We keep getting asked for a six-axis electric motion platform: a top frame on six powered legs that moves a driving or flight cabin, or a test piece, in every direction. Customers are simulator builders and test labs, in dry indoor halls. Payload is 1,000 kg. From mid height it should roll, pitch and yaw 20 degrees each way and surge and sway 250 mm each way, and it should heave 600 mm in all, at 300 mm/s. It has to reach half a g, and heave the full payload all day without a pause. One stop button must halt it, and it must hold the load with the power off.

The plot is 2.1 m square with the machine at rest, controls included, apart from loose leads and the stop button. The payload face may be no higher than 1.55 m when it's down, so people can board from a short flight of steps. Keep the machine under 700 kg so customers can move it with an ordinary forklift. It bolts to concrete with M16 anchors and runs from 400 V three-phase, 14 kW. Our cabins' underframes already have their holes: three rows of four M12 at 100 mm pitch, each row 705 mm from the middle and square to its radius, 120 degrees apart.

We'll build about thirty a year and need parts and labour to stay near 26,000 euros each. We're a small machine-building shop with two fitters and one hoist. There's money for one cheap tool on this job, not for a set of moulds or casting patterns.

## Design

**What a tonne asks of six legs**

Payload, top frame and upper joints come to about 1,100 kg. At rest the legs stand at a slope whose cosine is 0.855, so each carries 1,100 × 9.81 / (6 × 0.855) = 2.1 kN. Off centre the load shares badly. I estimate 3.8 kN in the worst leg at full sway, and 8.4 kN there at half a g. The first must be held all day, the second only in bursts. I also allow for one and a half times the payload resting on the middle of the top, 14.7 kN.

**Stance and stroke**

The cabin's holes fix the sides of the top frame at 705 mm. The upper joints sit at 783 mm, in three close pairs, and the lower ones at 880 mm, turned by 60 degrees. A leg measures 1,262 mm between joints when retracted.

I give it 600 mm of stroke. A heave of 660 mm stretches the leg to 1,857 mm, which uses 596. A stroke of 500 would heave only about 560 mm and miss the brief. Tilting 25 degrees moves a corner joint 783 × sin 25 = 331 mm up or down, which just fits round a mid height of about 340 mm. I therefore lay the joints out for 25 degrees and 300 mm, and keep the rest as margin.

The control cabinet goes in the middle of the base, under the top. Beside the machine it would eat into the plot and lengthen every motor cable.

**Motor beside the barrel**

An in-line motor and reducer are simpler, but add 363 mm to a leg and save only the 100 mm belt case. With the joints at the same places in plan, 655 mm apart, that lifts the payload face by √(1,525² − 655²) − 1,078 = 299 mm, to about 1,660 mm, which is too high. I fold the drive back beside the barrel and join it with a toothed belt. The 116 mm between shafts leaves the 130 mm motor 3.5 mm from the barrel, or 2 mm at the end of the belt's adjustment.

The motor is a 2 kW servo of 9.55 N m with a 3:1 planetary reducer, turning a 32 mm ball screw of 20 mm lead. It gives 9.55 × 3 × 2π × 0.85 / 0.02 = 7.65 kN rated. The drives cap torque at one and a half times that, so 11.5 kN peak. At 3,000 rpm a leg runs at 333 mm/s, where 2 kW still pushes 5.1 kN. Without the reducer the rated push would be 2.55 kN, less than full sway needs. A direct 10 mm lead would peak at 7.65 kN, short of 8.4.

The peak puts 43 N m on the belt, about 1.1 kN of pull, and the reducer is rated for 115 N m. Two angular contact bearings hold the screw, one for each direction of thrust.

**A rod that must not turn, and an end that must**

If the rod could turn with the screw, its length would drift by 20 mm a turn. A steel strip in the barrel therefore keys the piston through an acetal shoe. At peak the shoe presses on the strip with 43 N m / 0.036 m = 1.2 kN over 300 mm², or 4 MPa. A keyed leg between two universal joints lacks one freedom, so a stud swivels in the rod's end on two thrust bearings.

Limit switches trip 2 mm outside the stroke. Polyurethane bumpers stand about 20 mm beyond them. Dry halls let the rod run bare behind a wiper, without bellows.

**Joints that clear the swing**

The lower joint is a clevis with a 30 mm pin through a block, crossed by a 20 mm pin in the leg's yoke. Both pins turn in needle bearings. It swings 63 and 46 degrees each way from square, where the rated poses ask 31 and 26.

A second clevis would do above too, and would hold its pin at both ends. I use an overhung trunnion in a pillow block, because it puts the joint 63 mm outside a frame whose size the cabin has fixed. The price is bending: 11,475 N × 82.5 mm / 6,283 mm³ = 151 MPa in the 40 mm journal, before any notch effect. That calls for 42CrMo4 and tapered roller bearings.

**Frames that take the load straight down**

The base is a rectangle of 50 × 30 tube lying on the floor, with a cross, a diamond and corner braces inside. The four outer rails have 4 mm walls, since they carry the joint pads' load to the anchors; the rest have 2 mm.

The twelve payload threads sit in sleeves in the short top rails, over the plates that carry the joints. The spokes are solid 60 × 30 bar. With 14.7 kN on the hub alone and no help from the outer rails, each sees about 4,905 × 753 / 18,000 = 205 MPa at the hub, with the lever taken from the upper joints. S355 of that thickness yields at 345 MPa; the welds at the hub are still to be worked out.

The base lies flat on the floor, where no fork gets under it, and feet high enough for forks would raise the payload face by 100 mm. A forklift therefore lifts the machine from above, without its payload: a hook slipped over the forks takes an M20 eye in the hub, rated for 1,200 kg. Both are bought and come with the machine; they are taken off before use, so the model leaves them out. At 700 kg each leg is pulled with at most 700 × 9.81 / (6 × 0.855) = 1.3 kN, which the motor brakes hold, and the spokes see 205 × 6.9 / 14.7 = 96 MPa. The front legs keep the mast 0.82 m from the hub, so the hook hangs about 0.9 m out. With its front axle 0.4 m behind the forks' heel, a truck rated for 1,500 kg at 0.5 m carries 1,500 × 0.9 / 1.3 = 1,040 kg there. The machine travels 100 mm off the floor, so that a broken belt only sets the base down on one side.

**One tool, and stock for the rest**

Thirty machines need 180 identical legs. The one tool is the die for the barrel's extrusion, which brings the bore, the strip's flat seat, screw ports and switch slots in one profile. Boring 850 mm from solid 180 times would cost far more.

Cast belt cases would need patterns, so each case is three plates of 6061, milled separately and dowelled. Aluminium there and in the barrel also holds the mass down. Clevises, yokes, forks and pillow blocks are milled from C45, with opposite bores cut in line. Frames are sawn or laser-cut stock, welded first; the joint pads and plates are then drilled in jigs, so weld distortion does not move the joints. The cost aim also picks a rolled ball screw over a ground one, and catalogue motors, reducers, drives, belts and bearings.

**Power, cables and stopping**

Each leg has its own drive and a 500 W braking resistor. Lowering 2.1 kN at 0.333 m/s for half the time returns 350 W at most. A fan draws air through the cabinet floor, past the drives and resistors, and out of the louvres.

Each motor's cables run down it to a tie, hang in a slack loop and enter the hood through an arch shared by two legs. The rubber grommets are slit, so cables go in with their plugs on.

The stop button halts the legs under power, closes the motor brakes and, half a second later, cuts the drives. A 12 N m brake holds 12 × 3 × 2π / 0.02 = 11.3 kN.

**Building it and changing a belt**

The base is welded and coated, then takes the cabinet and lower joints. Cylinders are built on the bench, lowered onto their cases and leaned in a stand. The pillow blocks are pinned on, and the hoist lowers the top frame onto their dowels.

A hatch under each case shows the belt for inspection and tension checks. To change a belt, the top is propped, six screws are undone and the cylinder is lifted off its case. That is slow, and I accept it for a closed, stiff case.

**Check against the brief**

The model still lacks one thing that the list below calls for before release: the screw brakes with their sensors.

- Payload 1,000 kg: met on the forces above, but only for a load centred low on the top. A cabin's centre is higher: leg forces for a high or offset centre, fatigue at the trunnion's notch and bearing life have to be worked out before release, then tested.
- Tilt, yaw, surge and sway: met, with 25 degrees and 300 mm. At the full 25 degrees of roll one way the top must stand 6 mm higher; 20 needs no such help.
- Heave: met, 660 mm.
- Heave speed: met, 356 mm/s at the top of travel, where it is slowest.
- Half a g: not shown. It takes 8.4 kN against 11.5 peak, above the continuous rating and before the motors' own inertia. In heave a rotor, drawn at 2.4 kg and 36 mm radius, adds about 6.5 N m, or 5.2 kN; with 1.5 × 3.8 kN at full sway that makes 10.9, too near the peak for estimates. The sum must be redone with the motor maker's inertia, then tested; if it fails, the torque cap or the motor must change.
- Continuous heave: resistors suffice; temperatures to be tested.
- Stop and hold: missed. The motor brakes exceed the held load, but hold it through the belts, so a broken belt would let its leg sink; stopping distance to be tested. Before release each ball screw needs a spring-applied brake of its own, and a sensor on the screw that closes it when the belt breaks; the brake's torque, room, mass, current and cost have to be worked out.
- Plot: met, about 1.84 m each way. The front legs overhang the frame, and two anchor lugs stand behind it.
- Payload face: met as drawn, at 1,365 mm. That leaves 185 mm for the screw brakes, which may lengthen a leg by √((1,078 + 185)² + 655²) − 1,262 = 161 mm at most; whether they fit in that is still to be checked.
- Mass: estimated at 620 kg without the screw brakes, for which 700 − 620 = 80 kg is left; to be weighed.
- Forklift: met, with the hook on the forks and the eye in the hub.
- Supply: 12 kW at the motor shafts leaves 2 kW for losses and controls, but short peaks could draw more than 14 kW. The controller therefore adds up the power of the six drives and slows any move that would pass 14 kW in all; to be tested. Heaving at half a g and 300 mm/s takes 1,100 × (9.81 + 4.9) × 0.3 = 4.9 kW at the top, but spinning up the rotors takes about 6 × 6.5 N m × 257 rad/s = 10 kW more. Both at once would pass 14 kW; customers have yet to say whether they need that, and if so the motors need lighter rotors.
- M16 anchors and M12 pattern: met in size, with six 18 mm holes in the lugs and three rows of four M12 threads at 100 mm pitch, 705 mm from the middle. The anchors' pull and the lugs' bending at half a g aren't worked out yet, and must be before release.
- Cost: not costed, so the 26,000 euros stay open until quotes and fitters' hours are added up. Served by one leg design, stock material, a rolled screw and a single die.

The main weak spot is that some mixes of fully in and fully out legs make a fork meet its pillow block, or a motor's plug meet the hood. The controller must keep the top within its rated poses and stop all legs when one strays 5 mm.

design.py (build123d, millimetres) builds the pieces and their assembly, and ends with product, the parts list, where each made piece names the folder of its shop programs. Its other words: bodies: what moves as one, the first standing still; joins: how the copies of a body hold; joints: a tree, each at 0 in the pose drawn; loops: pins that close a linkage; couples: gears, screws, belts and cables; cables: drawn only; order: each copy with the way it comes from, and how far; show: about six seconds of the product at work; stands: false if it is held, hung or bolted down; mounted: what a wall, door or bench holds; carries: the load of its use; yearly: how many are made in a year; spec: the ratings, loads, sizes and flows of such a product; drives: what moves each axis; tools: tool points with their payload; tolerances: datums, sizes and fits that matter, by piece. Part 1 of 3:

FILE: design.py
"""Six-axis electric motion platform: a Stewart platform on six fold-back servo cylinders."""
import functools
import itertools
import math

from build123d import *


# ---------------------------------------------------------------- sizes
# Joint centres, legs retracted: distance from the middle, half the spacing of a pair, height
LOW_R, LOW_HALF, LOW_Z = 880, 107, 147
UP_R, UP_HALF, UP_Z = 783, 103, 1225
LEGS = [(k, side) for k in range(3) for side in (-1, 1)]
# The limit switches trip OVERRUN outside the stroke. From full speed a leg stops in 10 mm; its bumpers stand 20 mm past the switches.
STROKE, OVERRUN = 600, 2
# Free swing of the joints, each way from square. The rated poses ask 31, 26 and 29 degrees; one leg that runs from there to its bumper 42, 37 and 41.
# Some mixes of stroke ends ask more: the controller moves and jogs the top only within the rated poses, and stops all legs if one is 5 mm off its path.
PIVOT_SWING, TILT_SWING, KNUCKLE_SWING = 63, 46, 45

# Metric threads: tap drill, pitch; clearance hole, counterbore
THREAD = {4: (3.3, 0.7), 5: (4.2, 0.8), 6: (5, 1), 8: (6.8, 1.25), 10: (8.5, 1.5), 12: (10.2, 1.75), 16: (14, 2), 20: (17.5, 2.5)}
CLEAR = {4: 4.5, 5: 5.5, 6: 6.6, 8: 9, 10: 11, 12: 13.5}
COUNTERBORE = {4: (8, 4), 8: (14, 8.5), 10: (18, 10.5)}
DOWEL_D, DOWEL_PRESS, DOWEL_SLIP, DOWEL_L = 8, 7.98, 8.03, 24
PRESS = 0.05  # seats of bearings
LEAD_IN, SEAT_LEAD_IN = 0.5, 1
ROOT_R = 10  # between the ears of a fork and its foot
FINE = 1.5  # pitch of the rod's threads


def corners(x, y):
    return [(-x, -y), (x, -y), (x, y), (-x, y)]


def polar(r, angles, centre=(0, 0)):
    return [(centre[0] + r * math.cos(math.radians(a)), centre[1] + r * math.sin(math.radians(a))) for a in angles]


# Base frame
BASE_W, BASE_D, BASE_MID = 1840, 1600, 160
TUBE_W, TUBE_R = 30, 4
BASE_H, BASE_WALL = 50, 2
BASE_RAIL_WALL = 4  # the four outer rails carry the pads' load to the anchors
INSIDE_X, INSIDE_Y = BASE_W / 2 - TUBE_W, BASE_D / 2 - TUBE_W
DIAMOND_ANGLE = math.degrees(math.atan2(INSIDE_Y - TUBE_W / 2, INSIDE_X - TUBE_W / 2))
BRACE_FOOT, BRACE_ANGLE = 495, 50
PAD_L, PAD_W, PAD_T = 350, 160, 20
PAD_Z = BASE_H + PAD_T
LUG_W, LUG_L, LUG_T, LUG_R, ANCHOR_D, ANCHOR_OFF = 70, 60, 8, 12, 18, 33  # for M16 floor anchors
LUG_FRONT, LUG_SIDE, LUG_REAR = 825, -90, 225  # an anchor on each side of each pad; the rear two stand outside the frame, clear of the belt cases

# Top frame
TOP_R, TOP_SIDE, TOP_H = 720, 362, 60
TOP_WALL, TUBE_CAP_T = 3, 3
PLATE_W, PLATE_T = 110, 20
HUB_AF, HUB_THREAD = 60, 20  # for an eye that lifts the bare frame, and the whole machine from a hook on a forklift's forks
SPOKE_L = TOP_R - TUBE_W - HUB_AF / 2  # solid bar, so that the payload may rest on the middle too
# The payload bolts to twelve tapped sleeves, welded flush into the short rails right above the joints
SLEEVE_D, SLEEVE_HOLE, SLEEVE_THREAD, SLEEVES = 20, 20.5, 12, [(x, 0) for x in (-150, -50, 50, 150)]
GUSSET_D, GUSSET_T = 140, 10

# Lower joint: x along the main pin, y along the cross pin
CLEVIS_W, CLEVIS_FOOT, CLEVIS_SINK = 136, 15, 8
CLEVIS_GAP, CLEVIS_EAR_R, CLEVIS_RISE = 84, 32, LOW_Z - PAD_Z
CLEVIS_ROOT, YOKE_ROOT = 65, 82  # from the pins to the floors of the two gaps, sunk for the joint's swing
CLEVIS_SCREWS, CLEVIS_DOWELS = corners(60, 52), [(0, -52), (0, 52)]
MAIN_NEEDLE, CROSS_NEEDLE = (30, 37, 22), (20, 26, 18)  # HK3022, HK2018: bore, outside, width
MAIN_BORE, CROSS_BORE = MAIN_NEEDLE[1] - PRESS, CROSS_NEEDLE[1] - PRESS
MAIN_SEAL, SEAL_SEAT = (30, 40, 7), 14
MAIN_WASHER, CROSS_WASHER, WASHER_T, END_PLAY = (30.2, 54), (20.2, 38), 1.5, 0.1
YOKE_L, YOKE_W, YOKE_GAP, YOKE_EAR_R, YOKE_UNDER, YOKE_TOP = 120, 112, 72, 30, 75, 92
YOKE_SCREWS, YOKE_DOWELS = corners(46, 44), [(-46, 0), (46, 0)]
CROSS_X, CROSS_Y, CROSS_Z = CLEVIS_GAP - 2 * (WASHER_T + END_PLAY), YOKE_GAP - 2 * (WASHER_T + END_PLAY), 56
PIN_PLAY, PIN_FLOAT, PIN_RELIEF = 0.03, 0.3, (2.5, 0.5)
MAIN_HEAD, CROSS_HEAD = (42, 8), (32, 6)
PIN_THREAD, PIN_THREAD_DEPTH, MAIN_PIN_HOLE = 6, 14, 20.5

# Upper joint: x along the trunnion, toward the middle
PILLOW_DROP, PILLOW_R, PILLOW_FLANGE, PILLOW_W = 60, 45, 18, 156
PILLOW_X = UP_R - TOP_R + PLATE_W / 2
PILLOW_SCREWS, PILLOW_DOWELS = corners(35, 62), [(0, -62), (0, 62)]
TAPER, SEAL_T, TAPER_SEAT = (40, 68, 19), 8, 29  # 32008 bearings and 50 x 68 x 8 seals
PILLOW_BORE, SPACER_D, SPACER_L = TAPER[1] - PRESS, 48, PLATE_W - 2 * TAPER_SEAT
CIRCLIP, CIRCLIP_GROOVE = (60, 70.9, 2.5), (71, 2.65)  # DIN 472, 68 x 2.5
TRUNNION_D, TRUNNION_AF, TRUNNION_NOSE, TRUNNION_FLAT = 50, 36, 25, 84
JOURNAL_FROM, CONES_TO = (PILLOW_X + way * (PLATE_W / 2 - TAPER_SEAT + TAPER[2]) for way in (-1, 1))
JOURNAL_TO = CONES_TO - 1  # short, so that the cap clamps the cones
TRUNNION_CAP_L, TRUNNION_THREAD, TRUNNION_THREAD_DEPTH = 23, 12, 21
FORK_T, FORK_W, FORK_SLOT, FORK_BASE = 50, 76, 58, 85
# Room for the knuckle's swing: a chamfer on the block behind the fork, and a bevel (deep, long) on the flank that faces it
PILLOW_CHAMFER, FORK_BEVEL = 9, (9, 60)
FORK_GAP = TRUNNION_AF + 2 * (WASHER_T + END_PLAY)
STUD_THREAD, STUD_PITCH = 27, 2
TOP_Z = UP_Z + PILLOW_DROP + PLATE_T

# Cylinder: z along the leg from the lower joint, x toward the motor
CASE_BACK, CASE_L, CASE_W, CASE_R, CASE_EDGE = 83, 260, 156, 3, 1.5
CASE_MID = CASE_L / 2 - CASE_BACK
BOTTOM_T, BODY_T, LID_T = 20, 58, 22
BODY_Z = YOKE_TOP + BOTTOM_T
LID_Z = BODY_Z + BODY_T
CASE_TOP = LID_Z + LID_T
CASE_ROOM, CASE_ROOM_X, CASE_ROOM_R = (232, 120), 51, 30
CASE_SCREWS = [(CASE_MID + 120 * i, y) for i in (-1, 0, 1) for y in (-68, 68)]
CASE_DOWELS = [(CASE_MID - 60, -68), (CASE_MID + 60, 68)]
MOTOR_X, BELT_ADJUST = 116, 3
WINDOW, HATCH, HATCH_T, HATCH_SCREWS = (100, 96, 12), (108, 124, 5), 2, corners(38, 55)  # to inspect the belt and measure its tension
BLOCK_T, BLOCK_CORNER, SPIGOT_D, SPIGOT_H = 50, 3, 81.8, 5
BARREL_W, BARREL_L, BARREL_R, BARREL_BORE = 95, 850, 7, 82  # the bore is honed
BORE_MOUTH = (0.3, 2)  # leads the guide bands in
BARREL_Z = CASE_TOP + BLOCK_T
PORTS, PORT_DEPTH = corners(37, 37), 21
SLOT_OFF, SLOT_D, SLOT_MOUTH, SLOT_DEPTH = 20, 4.2, 2.4, 3  # C-slots for 4 mm switches
LINE_OFF, LINE_W, LINE_DEPTH = 36, 1.2, 0.5
GREASE_Z, GREASE_THREAD, GREASE_PITCH = 427, 10, 1  # its plug is the barrel's breather
STRIP_W, STRIP_T, STRIP_ENDS, KEY_PLAY = 12, 8, 14, 0.1
STRIP_HOLES = [BARREL_L - 25 - 44 * i for i in range(19)]
CAP_T, CAP_Z = 30, BARREL_Z + BARREL_L
ROD_D, ROD_BORE, ROD_L, ROD_PLAY = 60, 50, 746, 0.1
BUSH_D, BUSH_L, WIPER_D, WIPER_T, CAP_LIP = 65, 25, 68, 7, 62
SCREW_D, SCREW_LEAD, SCREW_TIP, TIP_D = 32, 20, 1040, 20
THRUST = (25, 52, 15)  # 7205 angular contact pair
RING_L, RING_BORE, RING_SINK, SCREW_WAY = 12, 44, 6, 36
SCREW_SEAL, SCREW_SEAL_SEAT = (SCREW_D, 45, 7), 8  # keeps the screw's grease from the belt
RING_NIP = 0.05  # the ring is faced to suit its pair of bearings
THRUST_Z = CASE_TOP - RING_SINK + RING_L
THRUST_SEAT = THRUST_Z + 2 * THRUST[2] - CASE_TOP
NUT_D, NUT_FLANGE, NUT_FLANGE_T, NUT_AF, NUT_NOSE, NUT_BODY = 50, 80, 12, 62, 10, 68  # DIN 69051
NUT_SCREWS = polar(32.5, (45, 90, 135, 225, 270, 315))
PISTON_D, PISTON_L, PISTON_WAY, PISTON_THREAD, PISTON_SOCKET = 81.2, 110, 40, 58, 30
BAND_T, BAND_PLAY, BAND_W, BAND_AT = 1.5, 0.1, 15, (8, 87)
BAND_ROOT = BARREL_BORE - BAND_PLAY - 2 * BAND_T
SHOE_L, SHOE_W, SHOE_T, SHOE_R, SHOE_PRESS = 50, 22, 9.5, 6, 0.08  # an acetal shoe in the piston runs on the key strip
SHOE_X, SHOE_Z = 29.5, 52
MAGNET, MAGNETS, NIPPLE_Z = (8, 5), polar(35, (-66, 66)), 45
AIR_GROOVE, AIR_HOLE, AIR_HOLE_Z = (10, 4), 6, 75  # they join both ends of the barrel and the rod's bore to the breather
THREAD_L, PILOT_L = 22, 4  # of the rod's threads
PLUG_THREAD, PLUG_FLANGE, PLUG_L, PLUG_PINS = 54, 8, 32, polar(26, (0, 180))
SWIVEL, SWIVEL_BUSH, SWIVEL_SINK = (20, 35, 10), (23, 15), (4, 9)  # 51104 bearings and a plain bush
STUD_AF, STUD_COLLAR, STUD_UP, STUD_DOWN, STUD_NUT, STUD_CHAMFER = 36, 17, 27, 51, (32, 10), 3
GUIDE_L, GUIDE_PLAY = 22, 0.4
END_WASHER = (34, 4)
# Polyurethane of 90 Shore A: squeezed by a third, a bumper takes the 90 J of a leg at full speed
LOW_BUMPER, TOP_BUMPER, BUMPER_PLATE_T = (38, 64, 30), (63, 78, 30), 4

# Drive of a cylinder
TEETH, BELT_PITCH, BELT_W, BELT_T = 32, 8, 30, 2.6  # HTD 8M
PULLEY_D = TEETH * BELT_PITCH / math.pi - 1.4
PULLEY_Z, PULLEY_TOP = 131, 184
SCREW_SEAT, SCREW_KEY, REDUCER_SHAFT, REDUCER_KEY, KEY_L, KEY_Z = 20, (6, 6, 3.5), 25, (8, 7, 4), 36, 158  # DIN 6885
REDUCER_D, REDUCER_L, REDUCER_PILOT, REDUCER_WAY, RATIO = 115, 128, 80, 50, 3
MOUNT_W, MOUNT_T, MOUNT_R, MOUNT_SCREWS = 120, 15, 3, corners(48, 48)  # the reducer's plate slides in its slots to tension the belt
MOUNT_WASHER, PILOT_SEAT, PILOT_SINK = (8.4, 16, 1.6), REDUCER_PILOT + 0.05, 4.5
REDUCER_Z = CASE_TOP + MOUNT_T
REDUCER_TIP = REDUCER_Z - 70
REDUCER_SCREWS = polar(50, (45, 135, 225, 315))
MOTOR_W, MOTOR_CORNER, MOTOR_FLANGE, MOTOR_PILOT, MOTOR_SHAFT = 130, 160, 12, 110, 22  # 130 frame servo flange
MOTOR_SEAMS, MOTOR_BODY, MOTOR_L, ENCODER_D = (139, 197), 211, 235, 96
MOTOR_SCREWS = polar(72.5, (45, 135, 225, 315))
MOTOR_Z = REDUCER_Z + REDUCER_L
SOCKET_X, POWER_SOCKET, ENCODER_SOCKET = 74, (20, 112, 28), (-20, 172, 20)  # y, z, diameter
TIE, TIE_BAND, TIE_Z = (27, 11), (4, 1), CASE_TOP + 45  # the loop round a leg's cables; its band

# Cabinet
FLOOR_D, FLOOR_T = 994, 4
BOSS_D, FLOOR_WASHER = 25, (8.4, 15, 0.8)
BOSSES = [(0, -470), (0, 470), (-440, BASE_MID), (440, BASE_MID), (-345, -345), (345, -345)]
HOOD_R, HOOD_T, HOOD_WALL, HOOD_H, HOOD_SLOPE, HOOD_BEND_R, HOOD_LID_T = 428, 1.5, 178, 219, 55, 2, 2
LOUVRE, LOUVRES = (60, 14, 5), [(84 * i, 72 + 37 * j) for j in range(3) for i in range(-2, 3)]
ARCH_W, ARCH_H = 70, 50
HOOD_SCREWS = [(-215, 11), (215, 11)]
HOOD_LUG, HOOD_PLAY = (30, 20), 0.4
HANDLE_R, HANDLE_SPAN, HANDLE_H, HANDLE_ANGLES, LID_HOLE = 325, 84, 36, (60, 150, 240, 330), 10

# Electrics on the cabinet floor
FOOT_T = 4
DRIVE, DRIVE_AT, DRIVE_HOLES = (70, 170, 160), (52, -215), [(-25, -93), (25, 93)]
RESISTOR, RESISTOR_AT, RESISTOR_HOLES = (30, 305, 60), (127, -255), [(0, -160), (0, 160)]
CONTROLLER, CONTROLLER_AT, CONTROLLER_HOLES = (120, 90, 45), (-80, -320), [(-67, 0), (67, 0)]
FILTER, FILTER_AT, FILTER_HOLES = (220, 45, 70), (0, -360), [(-118, 0), (118, 0)]
SPLITTER, SPLITTER_AT, SPLITTER_HOLES = (90, 90, 50), (0, -265), [(-53, 0), (53, 0)]
RAIL_L, RAIL_AT, RAIL_HOLES = 270, (10, -335), [(-125, 0), (125, 0)]
BREAKER, CONTACTOR, RELAY, SUPPLY = (54, 80, 78), (45, 78, 90), (45, 100, 114), (63, 125, 114)
BREAKER_X, CONTACTOR_X, RELAY_X, SUPPLY_X = 85, 30, -20, -82
BOARD, BOARD_AT, BOARD_HOLES, STANDOFF = (150, 80, 1.6), (80, -320), corners(70, 35), (4.2, 12)
BOARD_OUTLETS, BOARD_INLET = [(22 * (i - 2.5), 30) for i in range(6)], (-45, -28)
# The fan draws through the middle of the floor; its air passes the drives, then their resistors, and leaves by the louvres.
FAN, FAN_HOLES, FAN_WAY = (172, 51), polar(81, (45, 135, 225, 315)), 148
INLET_W, INLET_ROWS = 7, range(-66, 67, 11)
CORD_CLAMP, CORD_CLAMP_AT, CORD_CLAMP_HOLES = (42, 30, 16.5), (0, -350), [(-13, 0), (13, 0)]  # a half of a DIN 3015-1 clamp, size 2
EARTH_AT, TOOTHED_WASHER = [(165, -395 + 25 * i) for i in range(3)], (6.4, 11, 0.7)
EARTH_TAB, EARTH_TAB_AT, STOP_AT = (6.3, 0.8, 12), (125, -260), (100, 1100)
# Lanes of the cables in an arch: from its middle, above the cabinet floor, diameter
MOTOR_LANE, ENCODER_LANE, LEAD_LANE, MAINS_LANE, HOST_LANE = (26, 11, 10), (9.5, 9, 7), (21, 27, 4), (0, 25, 14), (0, 40, 4)
LANES = [MOTOR_LANE, ENCODER_LANE, LEAD_LANE, HOST_LANE]
GROMMET, GRIP = (ARCH_W + 16, ARCH_H + 6, 12), 0.9
STRAP_H, STRAP_T, STRAP_R, STRAP_FOOT, STRAP_HOLES = ARCH_H + 3, 2, 2, 22, [(-59, 0), (59, 0)]


# ---------------------------------------------------------------- places
def frame(origin, x_dir, z_dir):
    return Location(Plane(origin, x_dir, z_dir))


def at(spots, z=0, turn=Location()):
    return [Pos(*spot, z) * turn for spot in spots]


UPSIDE_DOWN, ALONG_X, ALONG_Y = Rot(180, 0, 0), Rot(0, 90, 0), Rot(-90, 0, 0)
LOW_CORNERS = [Rot(0, 0, 120 * k + 60 * side) for k, side in LEGS]
TOP_CORNERS = [Rot(0, 0, 120 * k) for k, side in LEGS]
LOWS = [(turn * Pos(-side * LOW_HALF, -LOW_R, LOW_Z)).position for turn, (k, side) in zip(LOW_CORNERS, LEGS)]
UPS = [(turn * Pos(side * UP_HALF, -UP_R, UP_Z)).position for turn, (k, side) in zip(TOP_CORNERS, LEGS)]
LEG_L = (UPS[0] - LOWS[0]).length
AXES = [(up - low).normalized() for low, up in zip(LOWS, UPS)]


def universal(centres, turns):
    """Frames of the three members of each universal joint: on the frame, between the pins, on the leg."""
    for centre, turn, axis in zip(centres, turns, AXES):
        inward = (turn * Pos(0, 1, 0)).position
        pin = axis.cross(inward).normalized()
        yield frame(centre, inward, (0, 0, 1)), frame(centre, inward, inward.cross(pin)), frame(centre, pin.cross(axis), axis)


CLEVISES, CROSSES, CYLINDERS = zip(*universal(LOWS, LOW_CORNERS))
PILLOWS, TRUNNIONS, FORKS = zip(*universal(UPS, TOP_CORNERS))
MOTORS = [cylinder * Pos(MOTOR_X, 0, 0) for cylinder in CYLINDERS]
COLLAR_Z = LEG_L - FORK_BASE - STUD_COLLAR
PLUG_Z = COLLAR_Z - SWIVEL[2] + SWIVEL_SINK[1] - PLUG_L
ROD_Z = PLUG_Z + PLUG_L - PLUG_FLANGE - ROD_L
PISTON_Z = ROD_Z + PISTON_SOCKET - PISTON_L
SIDES = [Rot(0, 0, 120 * k) for k in range(3)]  # the top's corners, and the hood's plain faces
BAYS = [Rot(0, 0, 120 * k + 60) for k in range(3)]  # the base's corners, and the hood's faces with an arch
BASE = Pos(0, BASE_MID, BASE_H / 2)
QUARTERS = [BASE * turn for turn in (Location(), Rot(0, 0, 180), Rot(180, 0, 0), Rot(0, 180, 0))]
FLOOR = Pos(0, 0, PAD_Z)
HOOD_FACE = FLOOR * Pos(0, HOOD_T - HOOD_R, 0) * Rot(90, 0, 0)
HANDLES = [Rot(0, 0, angle + 90) * Pos(0, -HANDLE_R, 0) for angle in HANDLE_ANGLES]
HANDLE_FEET = [(-HANDLE_SPAN / 2, 0), (HANDLE_SPAN / 2, 0)]
DRIVES = [turn * Pos(-side * DRIVE_AT[0], DRIVE_AT[1], 0) for turn, (k, side) in zip(LOW_CORNERS, LEGS)]
RESISTORS = [turn * Pos(-side * RESISTOR_AT[0], RESISTOR_AT[1], 0) for turn, (k, side) in zip(LOW_CORNERS, LEGS)]
EARTHS = [SIDES[2] * Pos(*spot) for spot in EARTH_AT]
SPLITTER_PLACE, CORD_CLAMP_PLACE = SIDES[1] * Pos(*SPLITTER_AT), BAYS[2] * Pos(*CORD_CLAMP_AT)
STRAPS = [turn * Pos(0, HOOD_T + 1 + GROMMET[2] / 2 - HOOD_R) for turn in BAYS]
CONTROLLER_PLACE, BOARD_PLACE = SIDES[0] * Pos(*CONTROLLER_AT), SIDES[0] * Pos(*BOARD_AT)
FILTER_PLACE, RAIL_PLACE, EARTH_TAB_PLACE = SIDES[1] * Pos(*FILTER_AT), SIDES[2] * Pos(*RAIL_AT), SIDES[2] * Pos(*EARTH_TAB_AT, HOOD_H)


def spots_of(places, spots):
    return [tuple((place * Pos(*spot)).position)[:2] for place in places for spot in spots]


UNIT_HOLES = (spots_of(DRIVES, DRIVE_HOLES) + spots_of(RESISTORS, RESISTOR_HOLES) + spots_of([CONTROLLER_PLACE], CONTROLLER_HOLES)
              + spots_of([FILTER_PLACE], FILTER_HOLES) + spots_of([SPLITTER_PLACE], SPLITTER_HOLES))
RAIL_SCREWS, STRAP_SCREWS, CORD_SCREWS = spots_of([RAIL_PLACE], RAIL_HOLES), spots_of(STRAPS, STRAP_HOLES), spots_of([CORD_CLAMP_PLACE], CORD_CLAMP_HOLES)
FLOOR_THREADS = UNIT_HOLES + RAIL_SCREWS + FAN_HOLES + STRAP_SCREWS
STANDOFF_HOLES, EARTH_HOLES = spots_of([BOARD_PLACE], BOARD_HOLES), spots_of(EARTHS, [(0, 0)])
LID_HOLES = spots_of(HANDLES, HANDLE_FEET)
PAD_SCREWS, PAD_DOWELS = ([(y + side * LOW_HALF, x) for side in (-1, 1) for x, y in spots] for spots in (CLEVIS_SCREWS, CLEVIS_DOWELS))
PLATE_SCREWS, PLATE_DOWELS = ([(y + side * UP_HALF, x) for side in (-1, 1) for x, y in spots] for spots in (PILLOW_SCREWS, PILLOW_DOWELS))

# ---------------------------------------------------------------- features
ON_BASE, UNDER_TOP = (Align.CENTER, Align.CENTER, Align.MIN), (Align.CENTER, Align.CENTER, Align.MAX)
MIDDLE = [(0, 0)]


def top(z):
    return Plane.XY.offset(z)


def under(z):
    """A face that looks down. Spots on it keep their x and y."""
    return Plane((0, 0, z), (1, 0, 0), (0, 0, -1))


def on(face, spots):
    return [(x, -y) for x, y in spots] if face.z_dir.Z < 0 else spots


def holes(face, spots, *steps, lead_in=0):
    """Holes sunk into a face, each step a diameter and a depth."""
    with Locations(face), Locations(*on(face, spots)):
        for d, depth in steps:
            Cylinder(d / 2, depth, align=UNDER_TOP, mode=Mode.SUBTRACT)
        if lead_in:
            Cone(steps[0][0] / 2, steps[0][0] / 2 + lead_in, lead_in, align=UNDER_TOP, mode=Mode.SUBTRACT)


def screw_hole(size, through):
    return COUNTERBORE[size], (CLEAR[size], through)


def blind_thread(size, depth):
    drill, pitch = THREAD[size]
    return (size, depth), (drill, depth + 3 * pitch)


def half_section(outline):
    """The face that a round piece is revolved from: points are radius and z."""
    return Face(Wire.make_polygon([(r, 0, z) for r, z in outline]))


def turned(outline):
    with BuildPart() as piece:
        revolve(half_section(outline), Axis.Z)
    return piece.part


def ring_outline(bore, outside, length, edge=0):
    r, big = bore / 2, outside / 2
    if not edge:
        return [(r, 0), (big, 0), (big, length), (r, length)]
    return [(r + edge, 0), (big - edge, 0), (big, edge), (big, length - edge), (big - edge, length), (r + edge, length), (r, length - edge), (r, edge)]


def ear_profile(radius, reach):
    """An ear round the origin, with straight flanks up to y = reach."""
    with BuildSketch() as ear:
        Circle(radius)
        with Locations((0, reach / 2)):
            Rectangle(2 * radius, abs(reach))
    return ear.sketch


# ---------------------------------------------------------------- frames
def brace(foot, angle):
    """Start and length of a tube from the long rail to the side rail, whose inner edge starts at x = foot."""
    a = math.radians(angle)
    start = foot + TUBE_W / 2 / math.sin(a)
    return Pos(start, -INSIDE_Y, 0) * Rot(0, 0, angle), (INSIDE_X - start) / math.cos(a)


DIAMOND_PLACE, DIAMOND_L = brace(TUBE_W / 2, DIAMOND_ANGLE)
BRACE_PLACE, BRACE_L = brace(BRACE_FOOT, BRACE_ANGLE)
RAIL_END = (Rot(0, 0, -60) * Pos(TOP_SIDE / 2 - TUBE_W / 2 / math.sin(math.radians(60)), TUBE_W - TOP_R)).position
# height, wall, length along the middle, mitres at the start and the end
TUBES = {
    "base_long_rail": (BASE_H, BASE_RAIL_WALL, BASE_W - TUBE_W, 45, -45),
    "base_side_rail": (BASE_H, BASE_RAIL_WALL, BASE_D - TUBE_W, 45, -45),
    "base_spine": (BASE_H, BASE_WALL, 2 * INSIDE_Y, 0, 0),
    "base_cross_tube": (BASE_H, BASE_WALL, INSIDE_X - TUBE_W / 2, 0, 0),
    "base_diagonal": (BASE_H, BASE_WALL, DIAMOND_L, DIAMOND_ANGLE - 90, DIAMOND_ANGLE),
    "base_corner_brace": (BASE_H, BASE_WALL, BRACE_L, BRACE_ANGLE - 90, BRACE_ANGLE),
    "top_short_rail": (TOP_H, TOP_WALL, TOP_SIDE - 2 * TUBE_CAP_T, 0, 0),
    "top_long_rail": (TOP_H, TOP_WALL, -2 * RAIL_END.X, -30, 30),
}


def tube(height, wall, length, start, end):
    with BuildPart() as piece:
        with BuildSketch(Plane.YZ.offset(-TUBE_W)):
            RectangleRounded(TUBE_W, height, TUBE_R)
            inside = TUBE_W - 2 * wall, height - 2 * wall
            if wall < TUBE_R:
                RectangleRounded(*inside, TUBE_R - wall, mode=Mode.SUBTRACT)
            else:
                Rectangle(*inside, mode=Mode.SUBTRACT)
        extrude(amount=length + 2 * TUBE_W)
        split(bisect_by=Plane((0, 0, 0), z_dir=(1, -math.tan(math.radians(start)), 0)))
        split(bisect_by=Plane((length, 0, 0), z_dir=(-1, math.tan(math.radians(end)), 0)))
    return piece.part


def make_base_long_rail():
    return tube(*TUBES["base_long_rail"])


def make_base_side_rail():
    return tube(*TUBES["base_side_rail"])


def make_base_spine():
    return tube(*TUBES["base_spine"])


def make_base_cross_tube():
    return tube(*TUBES["base_cross_tube"])


def make_base_diagonal():
    return tube(*TUBES["base_diagonal"])


def make_base_corner_brace():
    return tube(*TUBES["base_corner_brace"])


SLEEVE_HOLES, SLEEVE_L = [(x + TOP_SIDE / 2 - TUBE_CAP_T, y) for x, y in SLEEVES], TOP_H - TOP_WALL


def make_top_short_rail():
    rail = tube(*TUBES["top_short_rail"])
    with BuildPart() as piece:
        add(rail)
        holes(top(TOP_H / 2), SLEEVE_HOLES, (SLEEVE_HOLE, TOP_H / 2))
    return piece.part


def make_payload_sleeve():
    with BuildPart() as piece:
        Cylinder(SLEEVE_D / 2, SLEEVE_L, align=ON_BASE)
        holes(top(SLEEVE_L), MIDDLE, *blind_thread(SLEEVE_THREAD, 2 * SLEEVE_THREAD))
    return piece.part


def make_top_long_rail():
    return tube(*TUBES["top_long_rail"])


def make_top_spoke():
    with BuildPart() as piece:
        Box(SPOKE_L, TUBE_W, TOP_H, align=(Align.MIN, Align.CENTER, Align.CENTER))
    return piece.part


def joint_seat(length, width, thickness, face, screws, dowels):
    with BuildPart() as piece:
        Box(length, width, thickness, align=ON_BASE)
        holes(face, screws, (10, thickness))
        holes(face, dowels, (DOWEL_SLIP, thickness), lead_in=SEAT_LEAD_IN)
    return piece.part


def make_joint_pad():
    return joint_seat(PAD_L, PAD_W, PAD_T, top(PAD_T), PAD_SCREWS, PAD_DOWELS)


def make_top_plate():
    return joint_seat(TOP_SIDE, PLATE_W, PLATE_T, under(0), PLATE_SCREWS, PLATE_DOWELS)


def make_anchor_lug():
    with BuildPart() as piece:
        with BuildSketch() as plan:
            Rectangle(LUG_W, LUG_L, align=(Align.CENTER, Align.MIN))
            fillet(plan.vertices().group_by(Axis.Y)[-1], LUG_R)
            with Locations((0, ANCHOR_OFF)):
                Circle(ANCHOR_D / 2, mode=Mode.SUBTRACT)
        extrude(amount=LUG_T)
    return piece.part


def make_tube_cap():
    with BuildPart() as piece:
        with BuildSketch():
            RectangleRounded(TOP_H, TUBE_W, TUBE_R)
        extrude(amount=TUBE_CAP_T)
    return piece.part


def make_top_gusset():
    return turned(ring_outline(0, GUSSET_D, GUSSET_T))


def make_top_hub():
    with BuildPart() as piece:
        with BuildSketch():
            RegularPolygon(HUB_AF / 2, 6, major_radius=False)
        extrude(amount=TOP_H)
        holes(top(TOP_H), MIDDLE, *blind_thread(HUB_THREAD, 2 * HUB_THREAD))
    return piece.part


# ---------------------------------------------------------------- cabinet
BOSS_H = PAD_T - FLOOR_T
SLOPE = math.radians(HOOD_SLOPE)
WALL_FLAT = HOOD_WALL - (HOOD_BEND_R + HOOD_T) * math.tan(SLOPE / 2)
SLOPE_FLAT = (HOOD_H - HOOD_WALL) / math.cos(SLOPE) - (HOOD_WALL - WALL_FLAT)
PANEL_HALF = (HOOD_R - HOOD_T - HOOD_BEND_R * (1 - math.cos(SLOPE))) * math.tan(math.radians(30))
PANEL_TIP = PANEL_HALF - SLOPE_FLAT * math.sin(SLOPE) * math.tan(math.radians(30))
HOOD_LID_R = HOOD_R - (HOOD_H - HOOD_WALL) * math.tan(SLOPE) + 0.5


def make_floor_boss():
    return turned(ring_outline(8, BOSS_D, BOSS_H))


def make_cabinet_floor():
    with BuildPart() as piece:
        with BuildSketch():
            Circle(FLOOR_D / 2)
            for spots, d in ((BOSSES, CLEAR[8]), (FLOOR_THREADS, 4), (EARTH_HOLES + CORD_SCREWS, 6), (STANDOFF_HOLES, STANDOFF[0])):
                with Locations(*spots):
                    Circle(d / 2, mode=Mode.SUBTRACT)
            for y in INLET_ROWS:
                with Locations((0, y)):
                    SlotOverall(round(math.sqrt(FAN_WAY ** 2 - 4 * y ** 2)), INLET_W, mode=Mode.SUBTRACT)
        extrude(amount=FLOOR_T)
    return piece.part


def make_hood_lug():
    length, side = HOOD_LUG
    with BuildPart() as piece:
        Box(length, side, side, align=(Align.CENTER, Align.MIN, Align.MAX))
        holes(top(0), [(0, HOOD_SCREWS[0][1])], (5, side))
    return piece.part


def louvre_form():
    length, width, height = LOUVRE
    with BuildPart() as form:
        with BuildSketch(Plane.YZ):
            Polygon((-width / 2, 0), (width / 2, 0), (-width / 2, height), align=None)
        extrude(amount=length / 2, both=True)
        with BuildSketch(Plane.XZ):
            Polygon((-length / 2, 0), (length / 2, 0), (length / 2 - height, height), (height - length / 2, height), align=None)
        extrude(amount=width, both=True, mode=Mode.INTERSECT)
    return form.part


def hood_wall(arch):
    """One face of the hood: x along it, y up, z outward."""
    bend = Axis((0, WALL_FLAT, -HOOD_BEND_R), (-1, 0, 0))
    shoulder = Plane(Pos(0, WALL_FLAT, -HOOD_BEND_R) * Rot(-HOOD_SLOPE, 0, 0) * Pos(0, 0, HOOD_BEND_R))
    form = louvre_form()
    with BuildPart() as piece:
        with BuildSketch():
            Rectangle(2 * PANEL_HALF, WALL_FLAT, align=(Align.CENTER, Align.MIN))
            if arch:
                SlotOverall(2 * ARCH_H, ARCH_W, rotation=90, mode=Mode.SUBTRACT)
            else:
                with Locations(*HOOD_SCREWS):
                    Circle(CLEAR[6] / 2, mode=Mode.SUBTRACT)
        extrude(amount=HOOD_T)
        revolve(piece.faces().sort_by(Axis.Y)[-1], bend, HOOD_SLOPE)
        with BuildSketch(shoulder):
            Polygon((-PANEL_HALF, 0), (PANEL_HALF, 0), (PANEL_TIP, SLOPE_FLAT), (-PANEL_TIP, SLOPE_FLAT), align=None)
        extrude(amount=HOOD_T)
        with Locations(*at(LOUVRES, HOOD_T)):
            add(form)
        with Locations(*LOUVRES):
            add(form, mode=Mode.SUBTRACT)
    return piece.part


def make_hood_panel():
    return hood_wall(arch=False)


def make_hood_cable_panel():
    return hood_wall(arch=True)


def make_hood_lid():
    with BuildPart() as piece:
        with BuildSketch():
            RegularPolygon(HOOD_LID_R, 6, major_radius=False)
            Circle(LID_HOLE / 2, mode=Mode.SUBTRACT)
            with Locations(*LID_HOLES):
                Circle(CLEAR[6] / 2, mode=Mode.SUBTRACT)
        extrude(amount=HOOD_LID_T)
    return piece.part


def grommet(lanes):
    """It stands behind an arch and grips each cable in a hole of its own."""
    width, height, thickness = GROMMET
    with BuildPart() as piece:
        with BuildSketch() as face:
            Rectangle(width, height, align=(Align.CENTER, Align.MIN))
            fillet(face.vertices().group_by(Axis.Y)[-1], 4 * STRAP_R)
            for x, y, d in lanes:  # each hole is slit to the foot with a knife, so that its cable goes in with the plugs on
                with Locations(*{(x, y), (-x, y)}):
                    Circle(GRIP * d / 2, mode=Mode.SUBTRACT)
        extrude(amount=thickness)
    return piece.part


def make_cable_grommet():
    return grommet(LANES)


def make_mains_grommet():
    return grommet([*LANES, MAINS_LANE])


def make_grommet_strap():
    """It is bonded to a grommet, and squeezes it onto the floor."""
    inside, outside = GROMMET[0] / 2, GROMMET[0] / 2 + STRAP_T
    half = [(outside, STRAP_H + STRAP_T), (outside, STRAP_T), (outside + STRAP_FOOT, STRAP_T), (outside + STRAP_FOOT, 0), (inside, 0), (inside, STRAP_H)]
    bends = {STRAP_R: [half[1], half[5]], STRAP_R + STRAP_T: [half[0], half[4]]}
    with BuildPart() as piece:
        with BuildSketch(Plane.XZ) as section:
            Polygon(*half[::-1], *[(-x, z) for x, z in half], align=None)
            for radius, places in bends.items():
                fillet([section.vertices().sort_by_distance((way * x, z, 0))[0] for x, z in places for way in (-1, 1)], radius)
        extrude(amount=GROMMET[2] / 2, both=True)
        holes(top(STRAP_T), STRAP_HOLES, (CLEAR[4], STRAP_T))
    return piece.part


def make_brake_board():
    with BuildPart() as piece:
        Box(*BOARD, align=ON_BASE)
        holes(top(BOARD[2]), BOARD_HOLES, (3.2, BOARD[2]))
    return piece.part


# ---------------------------------------------------------------- universal joints
def facing(direction, distance):
    return Plane(Vector(direction) * distance, z_dir=direction)


def pin_bore(direction, width, d):
    """A bore through the whole width, with a lead-in at each mouth."""
    for way in (1, -1):
        holes(facing(Vector(direction) * way, width / 2), MIDDLE, (d, width), lead_in=LEAD_IN)


def gap_profile(width, root):
    """The room between two ears, from well past the pin to its rounded root at y = root."""
    with BuildSketch() as gap:
        RectangleRounded(width, 2 * abs(root), ROOT_R)
    return gap.sketch


def make_base_clevis():
    foot_top = CLEVIS_FOOT - CLEVIS_RISE
    with BuildPart() as piece:
        extrude(Plane.YZ * ear_profile(CLEVIS_EAR_R, foot_top), PAD_W / 2, both=True)
        with Locations((0, 0, -CLEVIS_RISE)):
            Box(PAD_W, CLEVIS_W, CLEVIS_FOOT, align=ON_BASE)
        extrude(Plane.XZ * gap_profile(CLEVIS_GAP, CLEVIS_ROOT), CLEVIS_W, both=True, mode=Mode.SUBTRACT)
        for way in (1, -1):
            holes(facing((way, 0, 0), PAD_W / 2), MIDDLE, (MAIN_SEAL[1], SEAL_SEAT), (MAIN_BORE, PAD_W), lead_in=LEAD_IN)
        holes(top(foot_top), CLEVIS_SCREWS, (COUNTERBORE[10][0], CLEVIS_SINK), (CLEAR[10], CLEVIS_FOOT))
        holes(under(-CLEVIS_RISE), CLEVIS_DOWELS, (DOWEL_PRESS, CLEVIS_FOOT), lead_in=LEAD_IN)
    return piece.part


def make_cross_block():
    with BuildPart() as piece:
        Box(CROSS_X, CROSS_Y, CROSS_Z)
        pin_bore((1, 0, 0), CROSS_X, MAIN_NEEDLE[0])
        pin_bore((0, 1, 0), CROSS_Y, CROSS_NEEDLE[0])
    return piece.part


def make_leg_yoke():
    with BuildPart() as piece:
        extrude(Plane.XZ * ear_profile(YOKE_EAR_R, YOKE_UNDER), YOKE_W / 2, both=True)
        with Locations((0, 0, YOKE_UNDER)):
            Box(YOKE_L, YOKE_W, YOKE_TOP - YOKE_UNDER, align=ON_BASE)
        extrude(Plane.YZ * gap_profile(YOKE_GAP, YOKE_ROOT), YOKE_L, both=True, mode=Mode.SUBTRACT)
        pin_bore((0, 1, 0), YOKE_W, CROSS_BORE)
        holes(top(YOKE_TOP), YOKE_SCREWS, (10, YOKE_TOP - YOKE_UNDER))
        holes(top(YOKE_TOP), YOKE_DOWELS, (DOWEL_PRESS, YOKE_TOP - YOKE_UNDER), lead_in=LEAD_IN)
    return piece.part


def pin_outline(d, length, head):
    """A headed pin from its tip: the head lies under z = 0."""
    r, (head_d, head_t) = (d - PIN_PLAY) / 2, head
    return [(0, length), (r - 1, length), (r, length - 1), (r, 0), (head_d / 2, 0), (head_d / 2, 1 - head_t), (head_d / 2 - 1, -head_t), (0, -head_t)]


MAIN_PIN = pin_outline(MAIN_NEEDLE[0], PAD_W + PIN_FLOAT, MAIN_HEAD)
MAIN_PIN_MIDDLE = PAD_W / 2 + PIN_FLOAT
YOKE_PIN = pin_outline(CROSS_NEEDLE[0], YOKE_W + PIN_FLOAT, CROSS_HEAD)
FORK_PIN = pin_outline(CROSS_NEEDLE[0], FORK_W + PIN_FLOAT, CROSS_HEAD)


def pin_section(outline):
    """With a rounded relief under the head, where the grinding wheel runs out."""
    (r, _), (length, depth) = outline[3], PIN_RELIEF
    section = half_section([*outline[:3], (r, length), (r - depth, length - 2 * depth), (r - depth, 0), *outline[4:]])
    return section.fillet_2d(depth, section.vertices().sort_by_distance((r - depth, 0, 0))[:1])


def make_main_pin():
    with BuildPart() as piece:
        revolve(pin_section(MAIN_PIN), Axis.Z)
        with Locations(Pos(0, 0, MAIN_PIN_MIDDLE) * ALONG_Y):
            Cylinder(MAIN_PIN_HOLE / 2, MAIN_HEAD[0], mode=Mode.SUBTRACT)  # the yoke pin passes here and locks it
    return piece.part


def cross_pin(outline):
    with BuildPart() as piece:
        revolve(pin_section(outline), Axis.Z)
        holes(top(outline[0][1]), MIDDLE, *blind_thread(PIN_THREAD, PIN_THREAD_DEPTH))
    return piece.part


def make_yoke_pin():
    return cross_pin(YOKE_PIN)


def make_fork_pin():
    return cross_pin(FORK_PIN)


def cap_outline(d, length, size):
    """A round cap, countersunk for an ISO 10642 screw."""
    sink, hole = 1.15 * size, CLEAR[size] / 2
    return [(sink, length), (d / 2 - 1, length), (d / 2, length - 1), (d / 2, 0), (hole, 0), (hole, length - sink + hole)]


PIN_CAP = cap_outline(*CROSS_HEAD, PIN_THREAD)
TRUNNION_CAP = cap_outline(TRUNNION_D, TRUNNION_CAP_L, TRUNNION_THREAD)


def make_pin_cap():
    return turned(PIN_CAP)


def make_trunnion_cap():
    return turned(TRUNNION_CAP)


SPACER = ring_outline(TAPER[0] + 0.2, SPACER_D, SPACER_L, LEAD_IN)  # faced to suit at assembly: its length sets the bearings' preload


def make_trunnion_spacer():
    return turned(SPACER)


BEVEL_LINE = [(FORK_T / 2, FORK_BEVEL[1] - FORK_BASE), (FORK_T / 2 - FORK_BEVEL[0], -FORK_BASE)]


def make_rod_fork():
    with BuildPart() as piece:
        extrude(Plane.XZ * ear_profile(FORK_T / 2, -FORK_BASE), FORK_W / 2, both=True)
        with BuildSketch(Plane.XZ):
            Polygon(*BEVEL_LINE, (FORK_T / 2, -FORK_BASE), align=None)
        extrude(amount=FORK_W, both=True, mode=Mode.SUBTRACT)
        extrude(Plane.YZ * gap_profile(FORK_GAP, FORK_SLOT), FORK_T, both=True, mode=Mode.SUBTRACT)
        pin_bore((0, 1, 0), FORK_W, CROSS_BORE)
        holes(under(-FORK_BASE), MIDDLE, (STUD_THREAD, FORK_BASE - FORK_SLOT + ROOT_R))
    return piece.part


TRUNNION = [(0, JOURNAL_TO), (TAPER[0] / 2 - 1, JOURNAL_TO), (TAPER[0] / 2, JOURNAL_TO - 1), (TAPER[0] / 2, JOURNAL_FROM), (TRUNNION_D / 2, JOURNAL_FROM),
            (TRUNNION_D / 2, 1 - TRUNNION_NOSE), (TRUNNION_D / 2 - 1, -TRUNNION_NOSE), (0, -TRUNNION_NOSE)]


def make_trunnion():
    with BuildPart() as piece:
        revolve(half_section(TRUNNION), Axis.Z)
        with Locations(*at([(0, way * (TRUNNION_AF + TRUNNION_D) / 2) for way in (-1, 1)], -TRUNNION_NOSE)):
            Box(TRUNNION_D, TRUNNION_D, TRUNNION_FLAT, align=ON_BASE, mode=Mode.SUBTRACT)
        pin_bore((0, 1, 0), TRUNNION_AF, CROSS_NEEDLE[0])
        holes(top(JOURNAL_TO), MIDDLE, *blind_thread(TRUNNION_THREAD, TRUNNION_THREAD_DEPTH))
    return piece.part


def pillow_relief():
    """The chamfer round the lower half of the block's outer end, with its two run-outs."""
    face, r, deep = -PLATE_W / 2, PILLOW_R + 1, PILLOW_CHAMFER + 1
    with BuildPart() as relief:
        with BuildSketch():
            Polygon((face, deep - r), (face, -r - deep), (face + deep, -r), align=None)
        revolve(axis=Axis.X, revolution_arc=180)
        with Locations(*at([(face, -r), (face, r)], 0, ALONG_X)):
            Cone(deep, 0, deep, align=ON_BASE)
    return relief.part


def make_pillow_block():
    flange_under, relief = PILLOW_DROP - PILLOW_FLANGE, pillow_relief()
    with BuildPart() as piece:
        extrude(Plane.YZ * ear_profile(PILLOW_R, flange_under), PLATE_W / 2, both=True)
        with Locations((0, 0, flange_under)):
            Box(PLATE_W, PILLOW_W, PILLOW_FLANGE, align=ON_BASE)
        roots = piece.edges().filter_by(Axis.X).filter_by_position(Axis.Z, flange_under, flange_under).filter_by_position(Axis.Y, -PILLOW_R, PILLOW_R)
        fillet(roots, ROOT_R)
        add(relief, mode=Mode.SUBTRACT)
        holes(under(0), PILLOW_SCREWS, (COUNTERBORE[10][0], flange_under))
        pin_bore((1, 0, 0), PLATE_W, PILLOW_BORE)
        for way in (1, -1):
            holes(facing((way, 0, 0), SPACER_L / 2), MIDDLE, CIRCLIP_GROOVE)
        holes(under(flange_under), PILLOW_SCREWS, *screw_hole(10, PILLOW_FLANGE))
        holes(top(PILLOW_DROP), PILLOW_DOWELS, (DOWEL_PRESS, PILLOW_FLANGE), lead_in=LEAD_IN)
    return piece.part


# ---------------------------------------------------------------- cylinder
def case_plate(thickness):
    with BuildSketch() as plan:
        with Locations((CASE_MID, 0)):
            RectangleRounded(CASE_L, CASE_W, CASE_R)
    return Solid.extrude(plan.sketch.face(), (0, 0, thickness))


HATCH_THREADS, HATCH_THREAD_DEPTH = [(MOTOR_X + x, y) for x, y in HATCH_SCREWS], 9


def make_case_bottom():
    plate = case_plate(BOTTOM_T)
    with BuildPart() as piece:
        add(plate)
        chamfer(piece.edges().group_by(Axis.Z)[0], CASE_EDGE)
        holes(top(BOTTOM_T), YOKE_SCREWS, *screw_hole(10, BOTTOM_T))
        holes(top(BOTTOM_T), CASE_SCREWS, (8, BOTTOM_T))
        holes(top(BOTTOM_T), CASE_DOWELS, (DOWEL_SLIP, BOTTOM_T), lead_in=LEAD_IN)
        holes(under(0), YOKE_DOWELS, (DOWEL_SLIP, BOTTOM_T), lead_in=LEAD_IN)
        with BuildSketch(), Locations((MOTOR_X, 0)):
            RectangleRounded(*WINDOW)
        extrude(amount=BOTTOM_T, mode=Mode.SUBTRACT)
        holes(under(0), HATCH_THREADS, *blind_thread(4, HATCH_THREAD_DEPTH))
    return piece.part


def make_case_hatch():
    with BuildPart() as piece:
        with BuildSketch():
            RectangleRounded(*HATCH)
            with Locations(*HATCH_SCREWS):
                Circle(CLEAR[4] / 2, mode=Mode.SUBTRACT)
        extrude(amount=HATCH_T)
    return piece.part


def make_case_body():
    plate = case_plate(BODY_T)
    with BuildPart() as piece:
        add(plate)
        with BuildSketch(), Locations((CASE_ROOM_X, 0)):
            RectangleRounded(*CASE_ROOM, CASE_ROOM_R)
        extrude(amount=BODY_T, mode=Mode.SUBTRACT)
        holes(top(BODY_T), CASE_SCREWS, (CLEAR[8], BODY_T))
        for face in (top(BODY_T), under(0)):
            holes(face, CASE_DOWELS, (DOWEL_PRESS, BODY_T), lead_in=LEAD_IN)
    return piece.part


MOUNT_THREADS = [(MOTOR_X + x, y) for x, y in MOUNT_SCREWS]


def make_case_top():
    plate = case_plate(LID_T)
    with BuildPart() as piece:
        add(plate)
        chamfer(piece.edges().group_by(Axis.Z)[-1], CASE_EDGE)
        holes(top(LID_T), MIDDLE, (THRUST[1], RING_SINK), (RING_BORE, LID_T), lead_in=LEAD_IN)
        with BuildSketch(), Locations((MOTOR_X, 0)):
            SlotCenterToCenter(BELT_ADJUST, REDUCER_WAY)
        extrude(amount=LID_T, mode=Mode.SUBTRACT)
        holes(top(LID_T), MOUNT_THREADS, (8, LID_T))
        holes(top(LID_T), CASE_SCREWS, *screw_hole(8, LID_T))
        holes(under(0), PORTS, *screw_hole(8, LID_T))
        holes(under(0), CASE_DOWELS, (DOWEL_SLIP, LID_T), lead_in=LEAD_IN)
    return piece.part


def make_reducer_plate():
    with BuildPart() as piece:
        with BuildSketch():
            RectangleRounded(MOUNT_W, MOUNT_W, MOUNT_R)
            with Locations(*MOUNT_SCREWS):
                SlotCenterToCenter(BELT_ADJUST, CLEAR[8], mode=Mode.SUBTRACT)
        extrude(amount=MOUNT_T)
        holes(top(MOUNT_T), MIDDLE, (PILOT_SEAT, PILOT_SINK), (REDUCER_WAY, MOUNT_T), lead_in=LEAD_IN)
        holes(under(0), REDUCER_SCREWS, *screw_hole(10, MOUNT_T))
    return piece.part

END_BLOCK = [point for x, y in corners(BARREL_W / 2, BARREL_W / 2)
             for point in [(x, y - math.copysign(BLOCK_CORNER, y)), (x - math.copysign(BLOCK_CORNER, x), y)][::1 if x * y > 0 else -1]]


def end_block(thickness):
    """The barrel's square with a spigot on top that centres it in the bore."""
    with BuildPart() as block:
        with BuildSketch():
            Polygon(*END_BLOCK, align=None)
        extrude(amount=thickness)
        Cylinder(SPIGOT_D / 2, thickness + SPIGOT_H, align=ON_BASE)
        chamfer(block.edges().sort_by(Axis.Z)[-1], LEAD_IN)
    return block.part


def make_bearing_block():
    block = end_block(BLOCK_T)
    with BuildPart() as piece:
        add(block)
        holes(under(0), MIDDLE, (THRUST[1], THRUST_SEAT), (SCREW_WAY, BLOCK_T + SPIGOT_H), lead_in=LEAD_IN)
        holes(under(THRUST_SEAT), MIDDLE, (SCREW_SEAL[1], SCREW_SEAL_SEAT), lead_in=LEAD_IN)
        holes(under(0), PORTS, (CLEAR[8], BLOCK_T))
    return piece.part


BUSH_SEAT = BUSH_L + WIPER_T


def make_front_cap():
    """Spigot upward; it stands upside down on the barrel."""
    block = end_block(CAP_T)
    with BuildPart() as piece:
        add(block)
        holes(under(0), MIDDLE, (WIPER_D, WIPER_T), (CAP_LIP, CAP_T + SPIGOT_H), lead_in=LEAD_IN)
        holes(under(WIPER_T), MIDDLE, (BUSH_D, BUSH_L), lead_in=LEAD_IN)
        holes(under(0), PORTS, *screw_hole(8, CAP_T))
    return piece.part


def barrel_section(bore=BARREL_BORE):
    half = BARREL_W / 2
    with BuildSketch() as section:
        RectangleRounded(BARREL_W, BARREL_W, BARREL_R)
        Circle(bore / 2, mode=Mode.SUBTRACT)
        Rectangle(BARREL_BORE / 2, STRIP_W + 2 * KEY_PLAY, align=(Align.MIN, Align.CENTER), mode=Mode.SUBTRACT)
        with Locations(*PORTS):
            Circle(THREAD[8][0] / 2, mode=Mode.SUBTRACT)
        with PolarLocations(0, 3, 90, 270):
            with Locations((half - SLOT_DEPTH, -SLOT_OFF), (half - SLOT_DEPTH, SLOT_OFF)):
                Circle(SLOT_D / 2, mode=Mode.SUBTRACT)
                Rectangle(SLOT_DEPTH, SLOT_MOUTH, align=(Align.MIN, Align.CENTER), mode=Mode.SUBTRACT)
            with Locations((half, -LINE_OFF), (half, LINE_OFF)):
                Rectangle(2 * LINE_DEPTH, LINE_W, mode=Mode.SUBTRACT)
    return section.sketch


def make_barrel():
    with BuildPart() as piece:
        extrude(barrel_section(), BARREL_L)
        for face in (under(0), top(BARREL_L)):
            holes(face, PORTS, (8, PORT_DEPTH))
            with Locations(face):
                Cone(BARREL_BORE / 2, BARREL_BORE / 2 + BORE_MOUTH[0], BORE_MOUTH[1], align=UNDER_TOP, mode=Mode.SUBTRACT)
        holes(Plane.YZ.offset(BARREL_W / 2), [(0, z) for z in STRIP_HOLES], *screw_hole(4, STRIP_T))
        holes(Plane((-BARREL_W / 2, 0, GREASE_Z), z_dir=(-1, 0, 0)), MIDDLE, (GREASE_THREAD, STRIP_T))
    return piece.part


STRIP_FROM, STRIP_TO = STRIP_HOLES[-1] - STRIP_ENDS, STRIP_HOLES[0] + STRIP_ENDS


def make_key_strip():
    with BuildPart() as piece:
        with Locations((0, 0, STRIP_FROM)):
            Box(STRIP_T, STRIP_W, STRIP_TO - STRIP_FROM, align=(Align.MAX, Align.CENTER, Align.MIN))
        holes(Plane.YZ, [(0, z) for z in STRIP_HOLES], (4, STRIP_T))
    return piece.part


BEARING_RING = ring_outline(RING_BORE, THRUST[1] - 0.05, RING_L + RING_NIP, LEAD_IN)
TIP_GUIDE = ring_outline(TIP_D, ROD_BORE - GUIDE_PLAY, GUIDE_L, 1)
TIP_VENTS, TIP_VENT_D = polar(20.5, (0, 120, 240)), 4


def make_bearing_ring():
    return turned(BEARING_RING)


def make_tip_guide():
    with BuildPart() as piece:
        revolve(half_section(TIP_GUIDE), Axis.Z)
        holes(top(GUIDE_L), TIP_VENTS, (TIP_VENT_D, GUIDE_L))
    return piece.part


def make_end_washer():
    return turned(ring_outline(CLEAR[8], *END_WASHER))


def make_lower_bumper():
    return turned(ring_outline(*LOW_BUMPER))


def make_bumper_plate():
    """It spreads the ball nut's blow over the lower bumper."""
    return turned(ring_outline(*LOW_BUMPER[:2], BUMPER_PLATE_T))


KEYWAY_X, KEYWAY_W = BARREL_BORE / 2 - STRIP_T - 0.5, STRIP_W + 2
SHOE_SLOT, SHOE_FLOOR = STRIP_W + KEY_PLAY + SHOE_PRESS, KEYWAY_X - SHOE_X  # the slot closes to its running play when the shoe is pressed in


def make_key_shoe():
    with BuildPart() as piece:
        with BuildSketch():
            RectangleRounded(SHOE_L + SHOE_PRESS, SHOE_W + SHOE_PRESS, SHOE_R + SHOE_PRESS / 2)
        extrude(amount=SHOE_T)
        with Locations((0, 0, SHOE_FLOOR)):
            Box(2 * SHOE_L, SHOE_SLOT, SHOE_T, align=ON_BASE, mode=Mode.SUBTRACT)
    return piece.part


def make_upper_bumper():
    with BuildPart() as piece:
        with BuildSketch():
            Circle(TOP_BUMPER[1] / 2)
            Circle(TOP_BUMPER[0] / 2, mode=Mode.SUBTRACT)
            Rectangle(BARREL_BORE, KEYWAY_W, align=(Align.MIN, Align.CENTER), mode=Mode.SUBTRACT)
        extrude(amount=TOP_BUMPER[2])
    return piece.part


PISTON_CORE, PLUG_CORE = PISTON_THREAD - FINE, PLUG_THREAD - FINE  # bores that are threaded
NUT_SEAT, NUT_THREAD_DEPTH, NIPPLE_SINK = NUT_BODY + 2, 16, (12, 9)
PISTON = [(0, 0), (PISTON_D / 2 - 1, 0), (PISTON_D / 2, 1), (PISTON_D / 2, PISTON_L - 1), (PISTON_D / 2 - 1, PISTON_L), (0, PISTON_L)]


def make_piston():
    with BuildPart() as piece:
        revolve(half_section(PISTON), Axis.Z)
        for z in BAND_AT:
            revolve(half_section([(r, z + h) for r, h in ring_outline(BAND_ROOT, BARREL_BORE, BAND_W)]), Axis.Z, mode=Mode.SUBTRACT)
        holes(under(0), MIDDLE, (NUT_D, NUT_SEAT), (PISTON_WAY, PISTON_L), lead_in=1)
        holes(top(PISTON_L), MIDDLE, (PISTON_THREAD, PISTON_SOCKET - PILOT_L), (PISTON_CORE, PISTON_SOCKET))
        with Locations((KEYWAY_X, 0, 0)):
            Box(STRIP_W, KEYWAY_W, PISTON_L, align=(Align.MIN, Align.CENTER, Align.MIN), mode=Mode.SUBTRACT)
        with BuildSketch(Plane.YZ.offset(SHOE_X)), Locations((0, SHOE_Z)):
            RectangleRounded(SHOE_W, SHOE_L, SHOE_R)
        extrude(amount=PISTON_D / 2, mode=Mode.SUBTRACT)
        holes(under(0), NUT_SCREWS, *blind_thread(8, NUT_THREAD_DEPTH))
        holes(top(PISTON_L), MAGNETS, (MAGNET[0] + 0.1, MAGNET[1]))
        holes(Plane((-PISTON_D / 2, 0, NIPPLE_Z), z_dir=(-1, 0, 0)), MIDDLE, NIPPLE_SINK, (6, PISTON_D / 2))
        with Locations((AIR_GROOVE[1] - PISTON_D / 2, 0, 0)):
            Box(AIR_GROOVE[1], AIR_GROOVE[0], PISTON_L, align=(Align.MAX, Align.CENTER, Align.MIN), mode=Mode.SUBTRACT)
        holes(Plane((-PISTON_D / 2, 0, AIR_HOLE_Z), z_dir=(-1, 0, 0)), MIDDLE, (AIR_HOLE, PISTON_D / 2))
    return piece.part


def male_end(d, tip, way, length, core):
    """Outline of a threaded end from its tip: chamfer, thread and relief groove."""
    relief = min(2 * (d - core), 4)
    return [(core / 2, tip), (d / 2, tip + way * (d - core) / 2), (d / 2, tip + way * (length - relief)), (core / 2, tip + way * (length - relief)), (core / 2, tip + way * length)]


ROD_R, ROD_PILOT = (ROD_D - ROD_PLAY) / 2, PISTON_THREAD - 2
ROD_END = [(ROD_PILOT / 2, 0), *male_end(PISTON_THREAD, PILOT_L + 1, 1, PISTON_SOCKET - PILOT_L, ROD_PILOT), (PISTON_THREAD / 2, PISTON_SOCKET + 1), (ROD_R, PISTON_SOCKET + 4)]
PLUG_SOCKET = (THREAD_L + PILOT_L, THREAD_L + 2 * PILOT_L)


def make_rod():
    with BuildPart() as piece:
        revolve(half_section([(ROD_BORE / 2 + 1, 0), *ROD_END, (ROD_R, ROD_L), (ROD_BORE / 2, ROD_L), (ROD_BORE / 2, 1)]), Axis.Z)
        holes(top(ROD_L), MIDDLE, (PLUG_THREAD, PLUG_SOCKET[0]), (PLUG_CORE, PLUG_SOCKET[1]))
    return piece.part
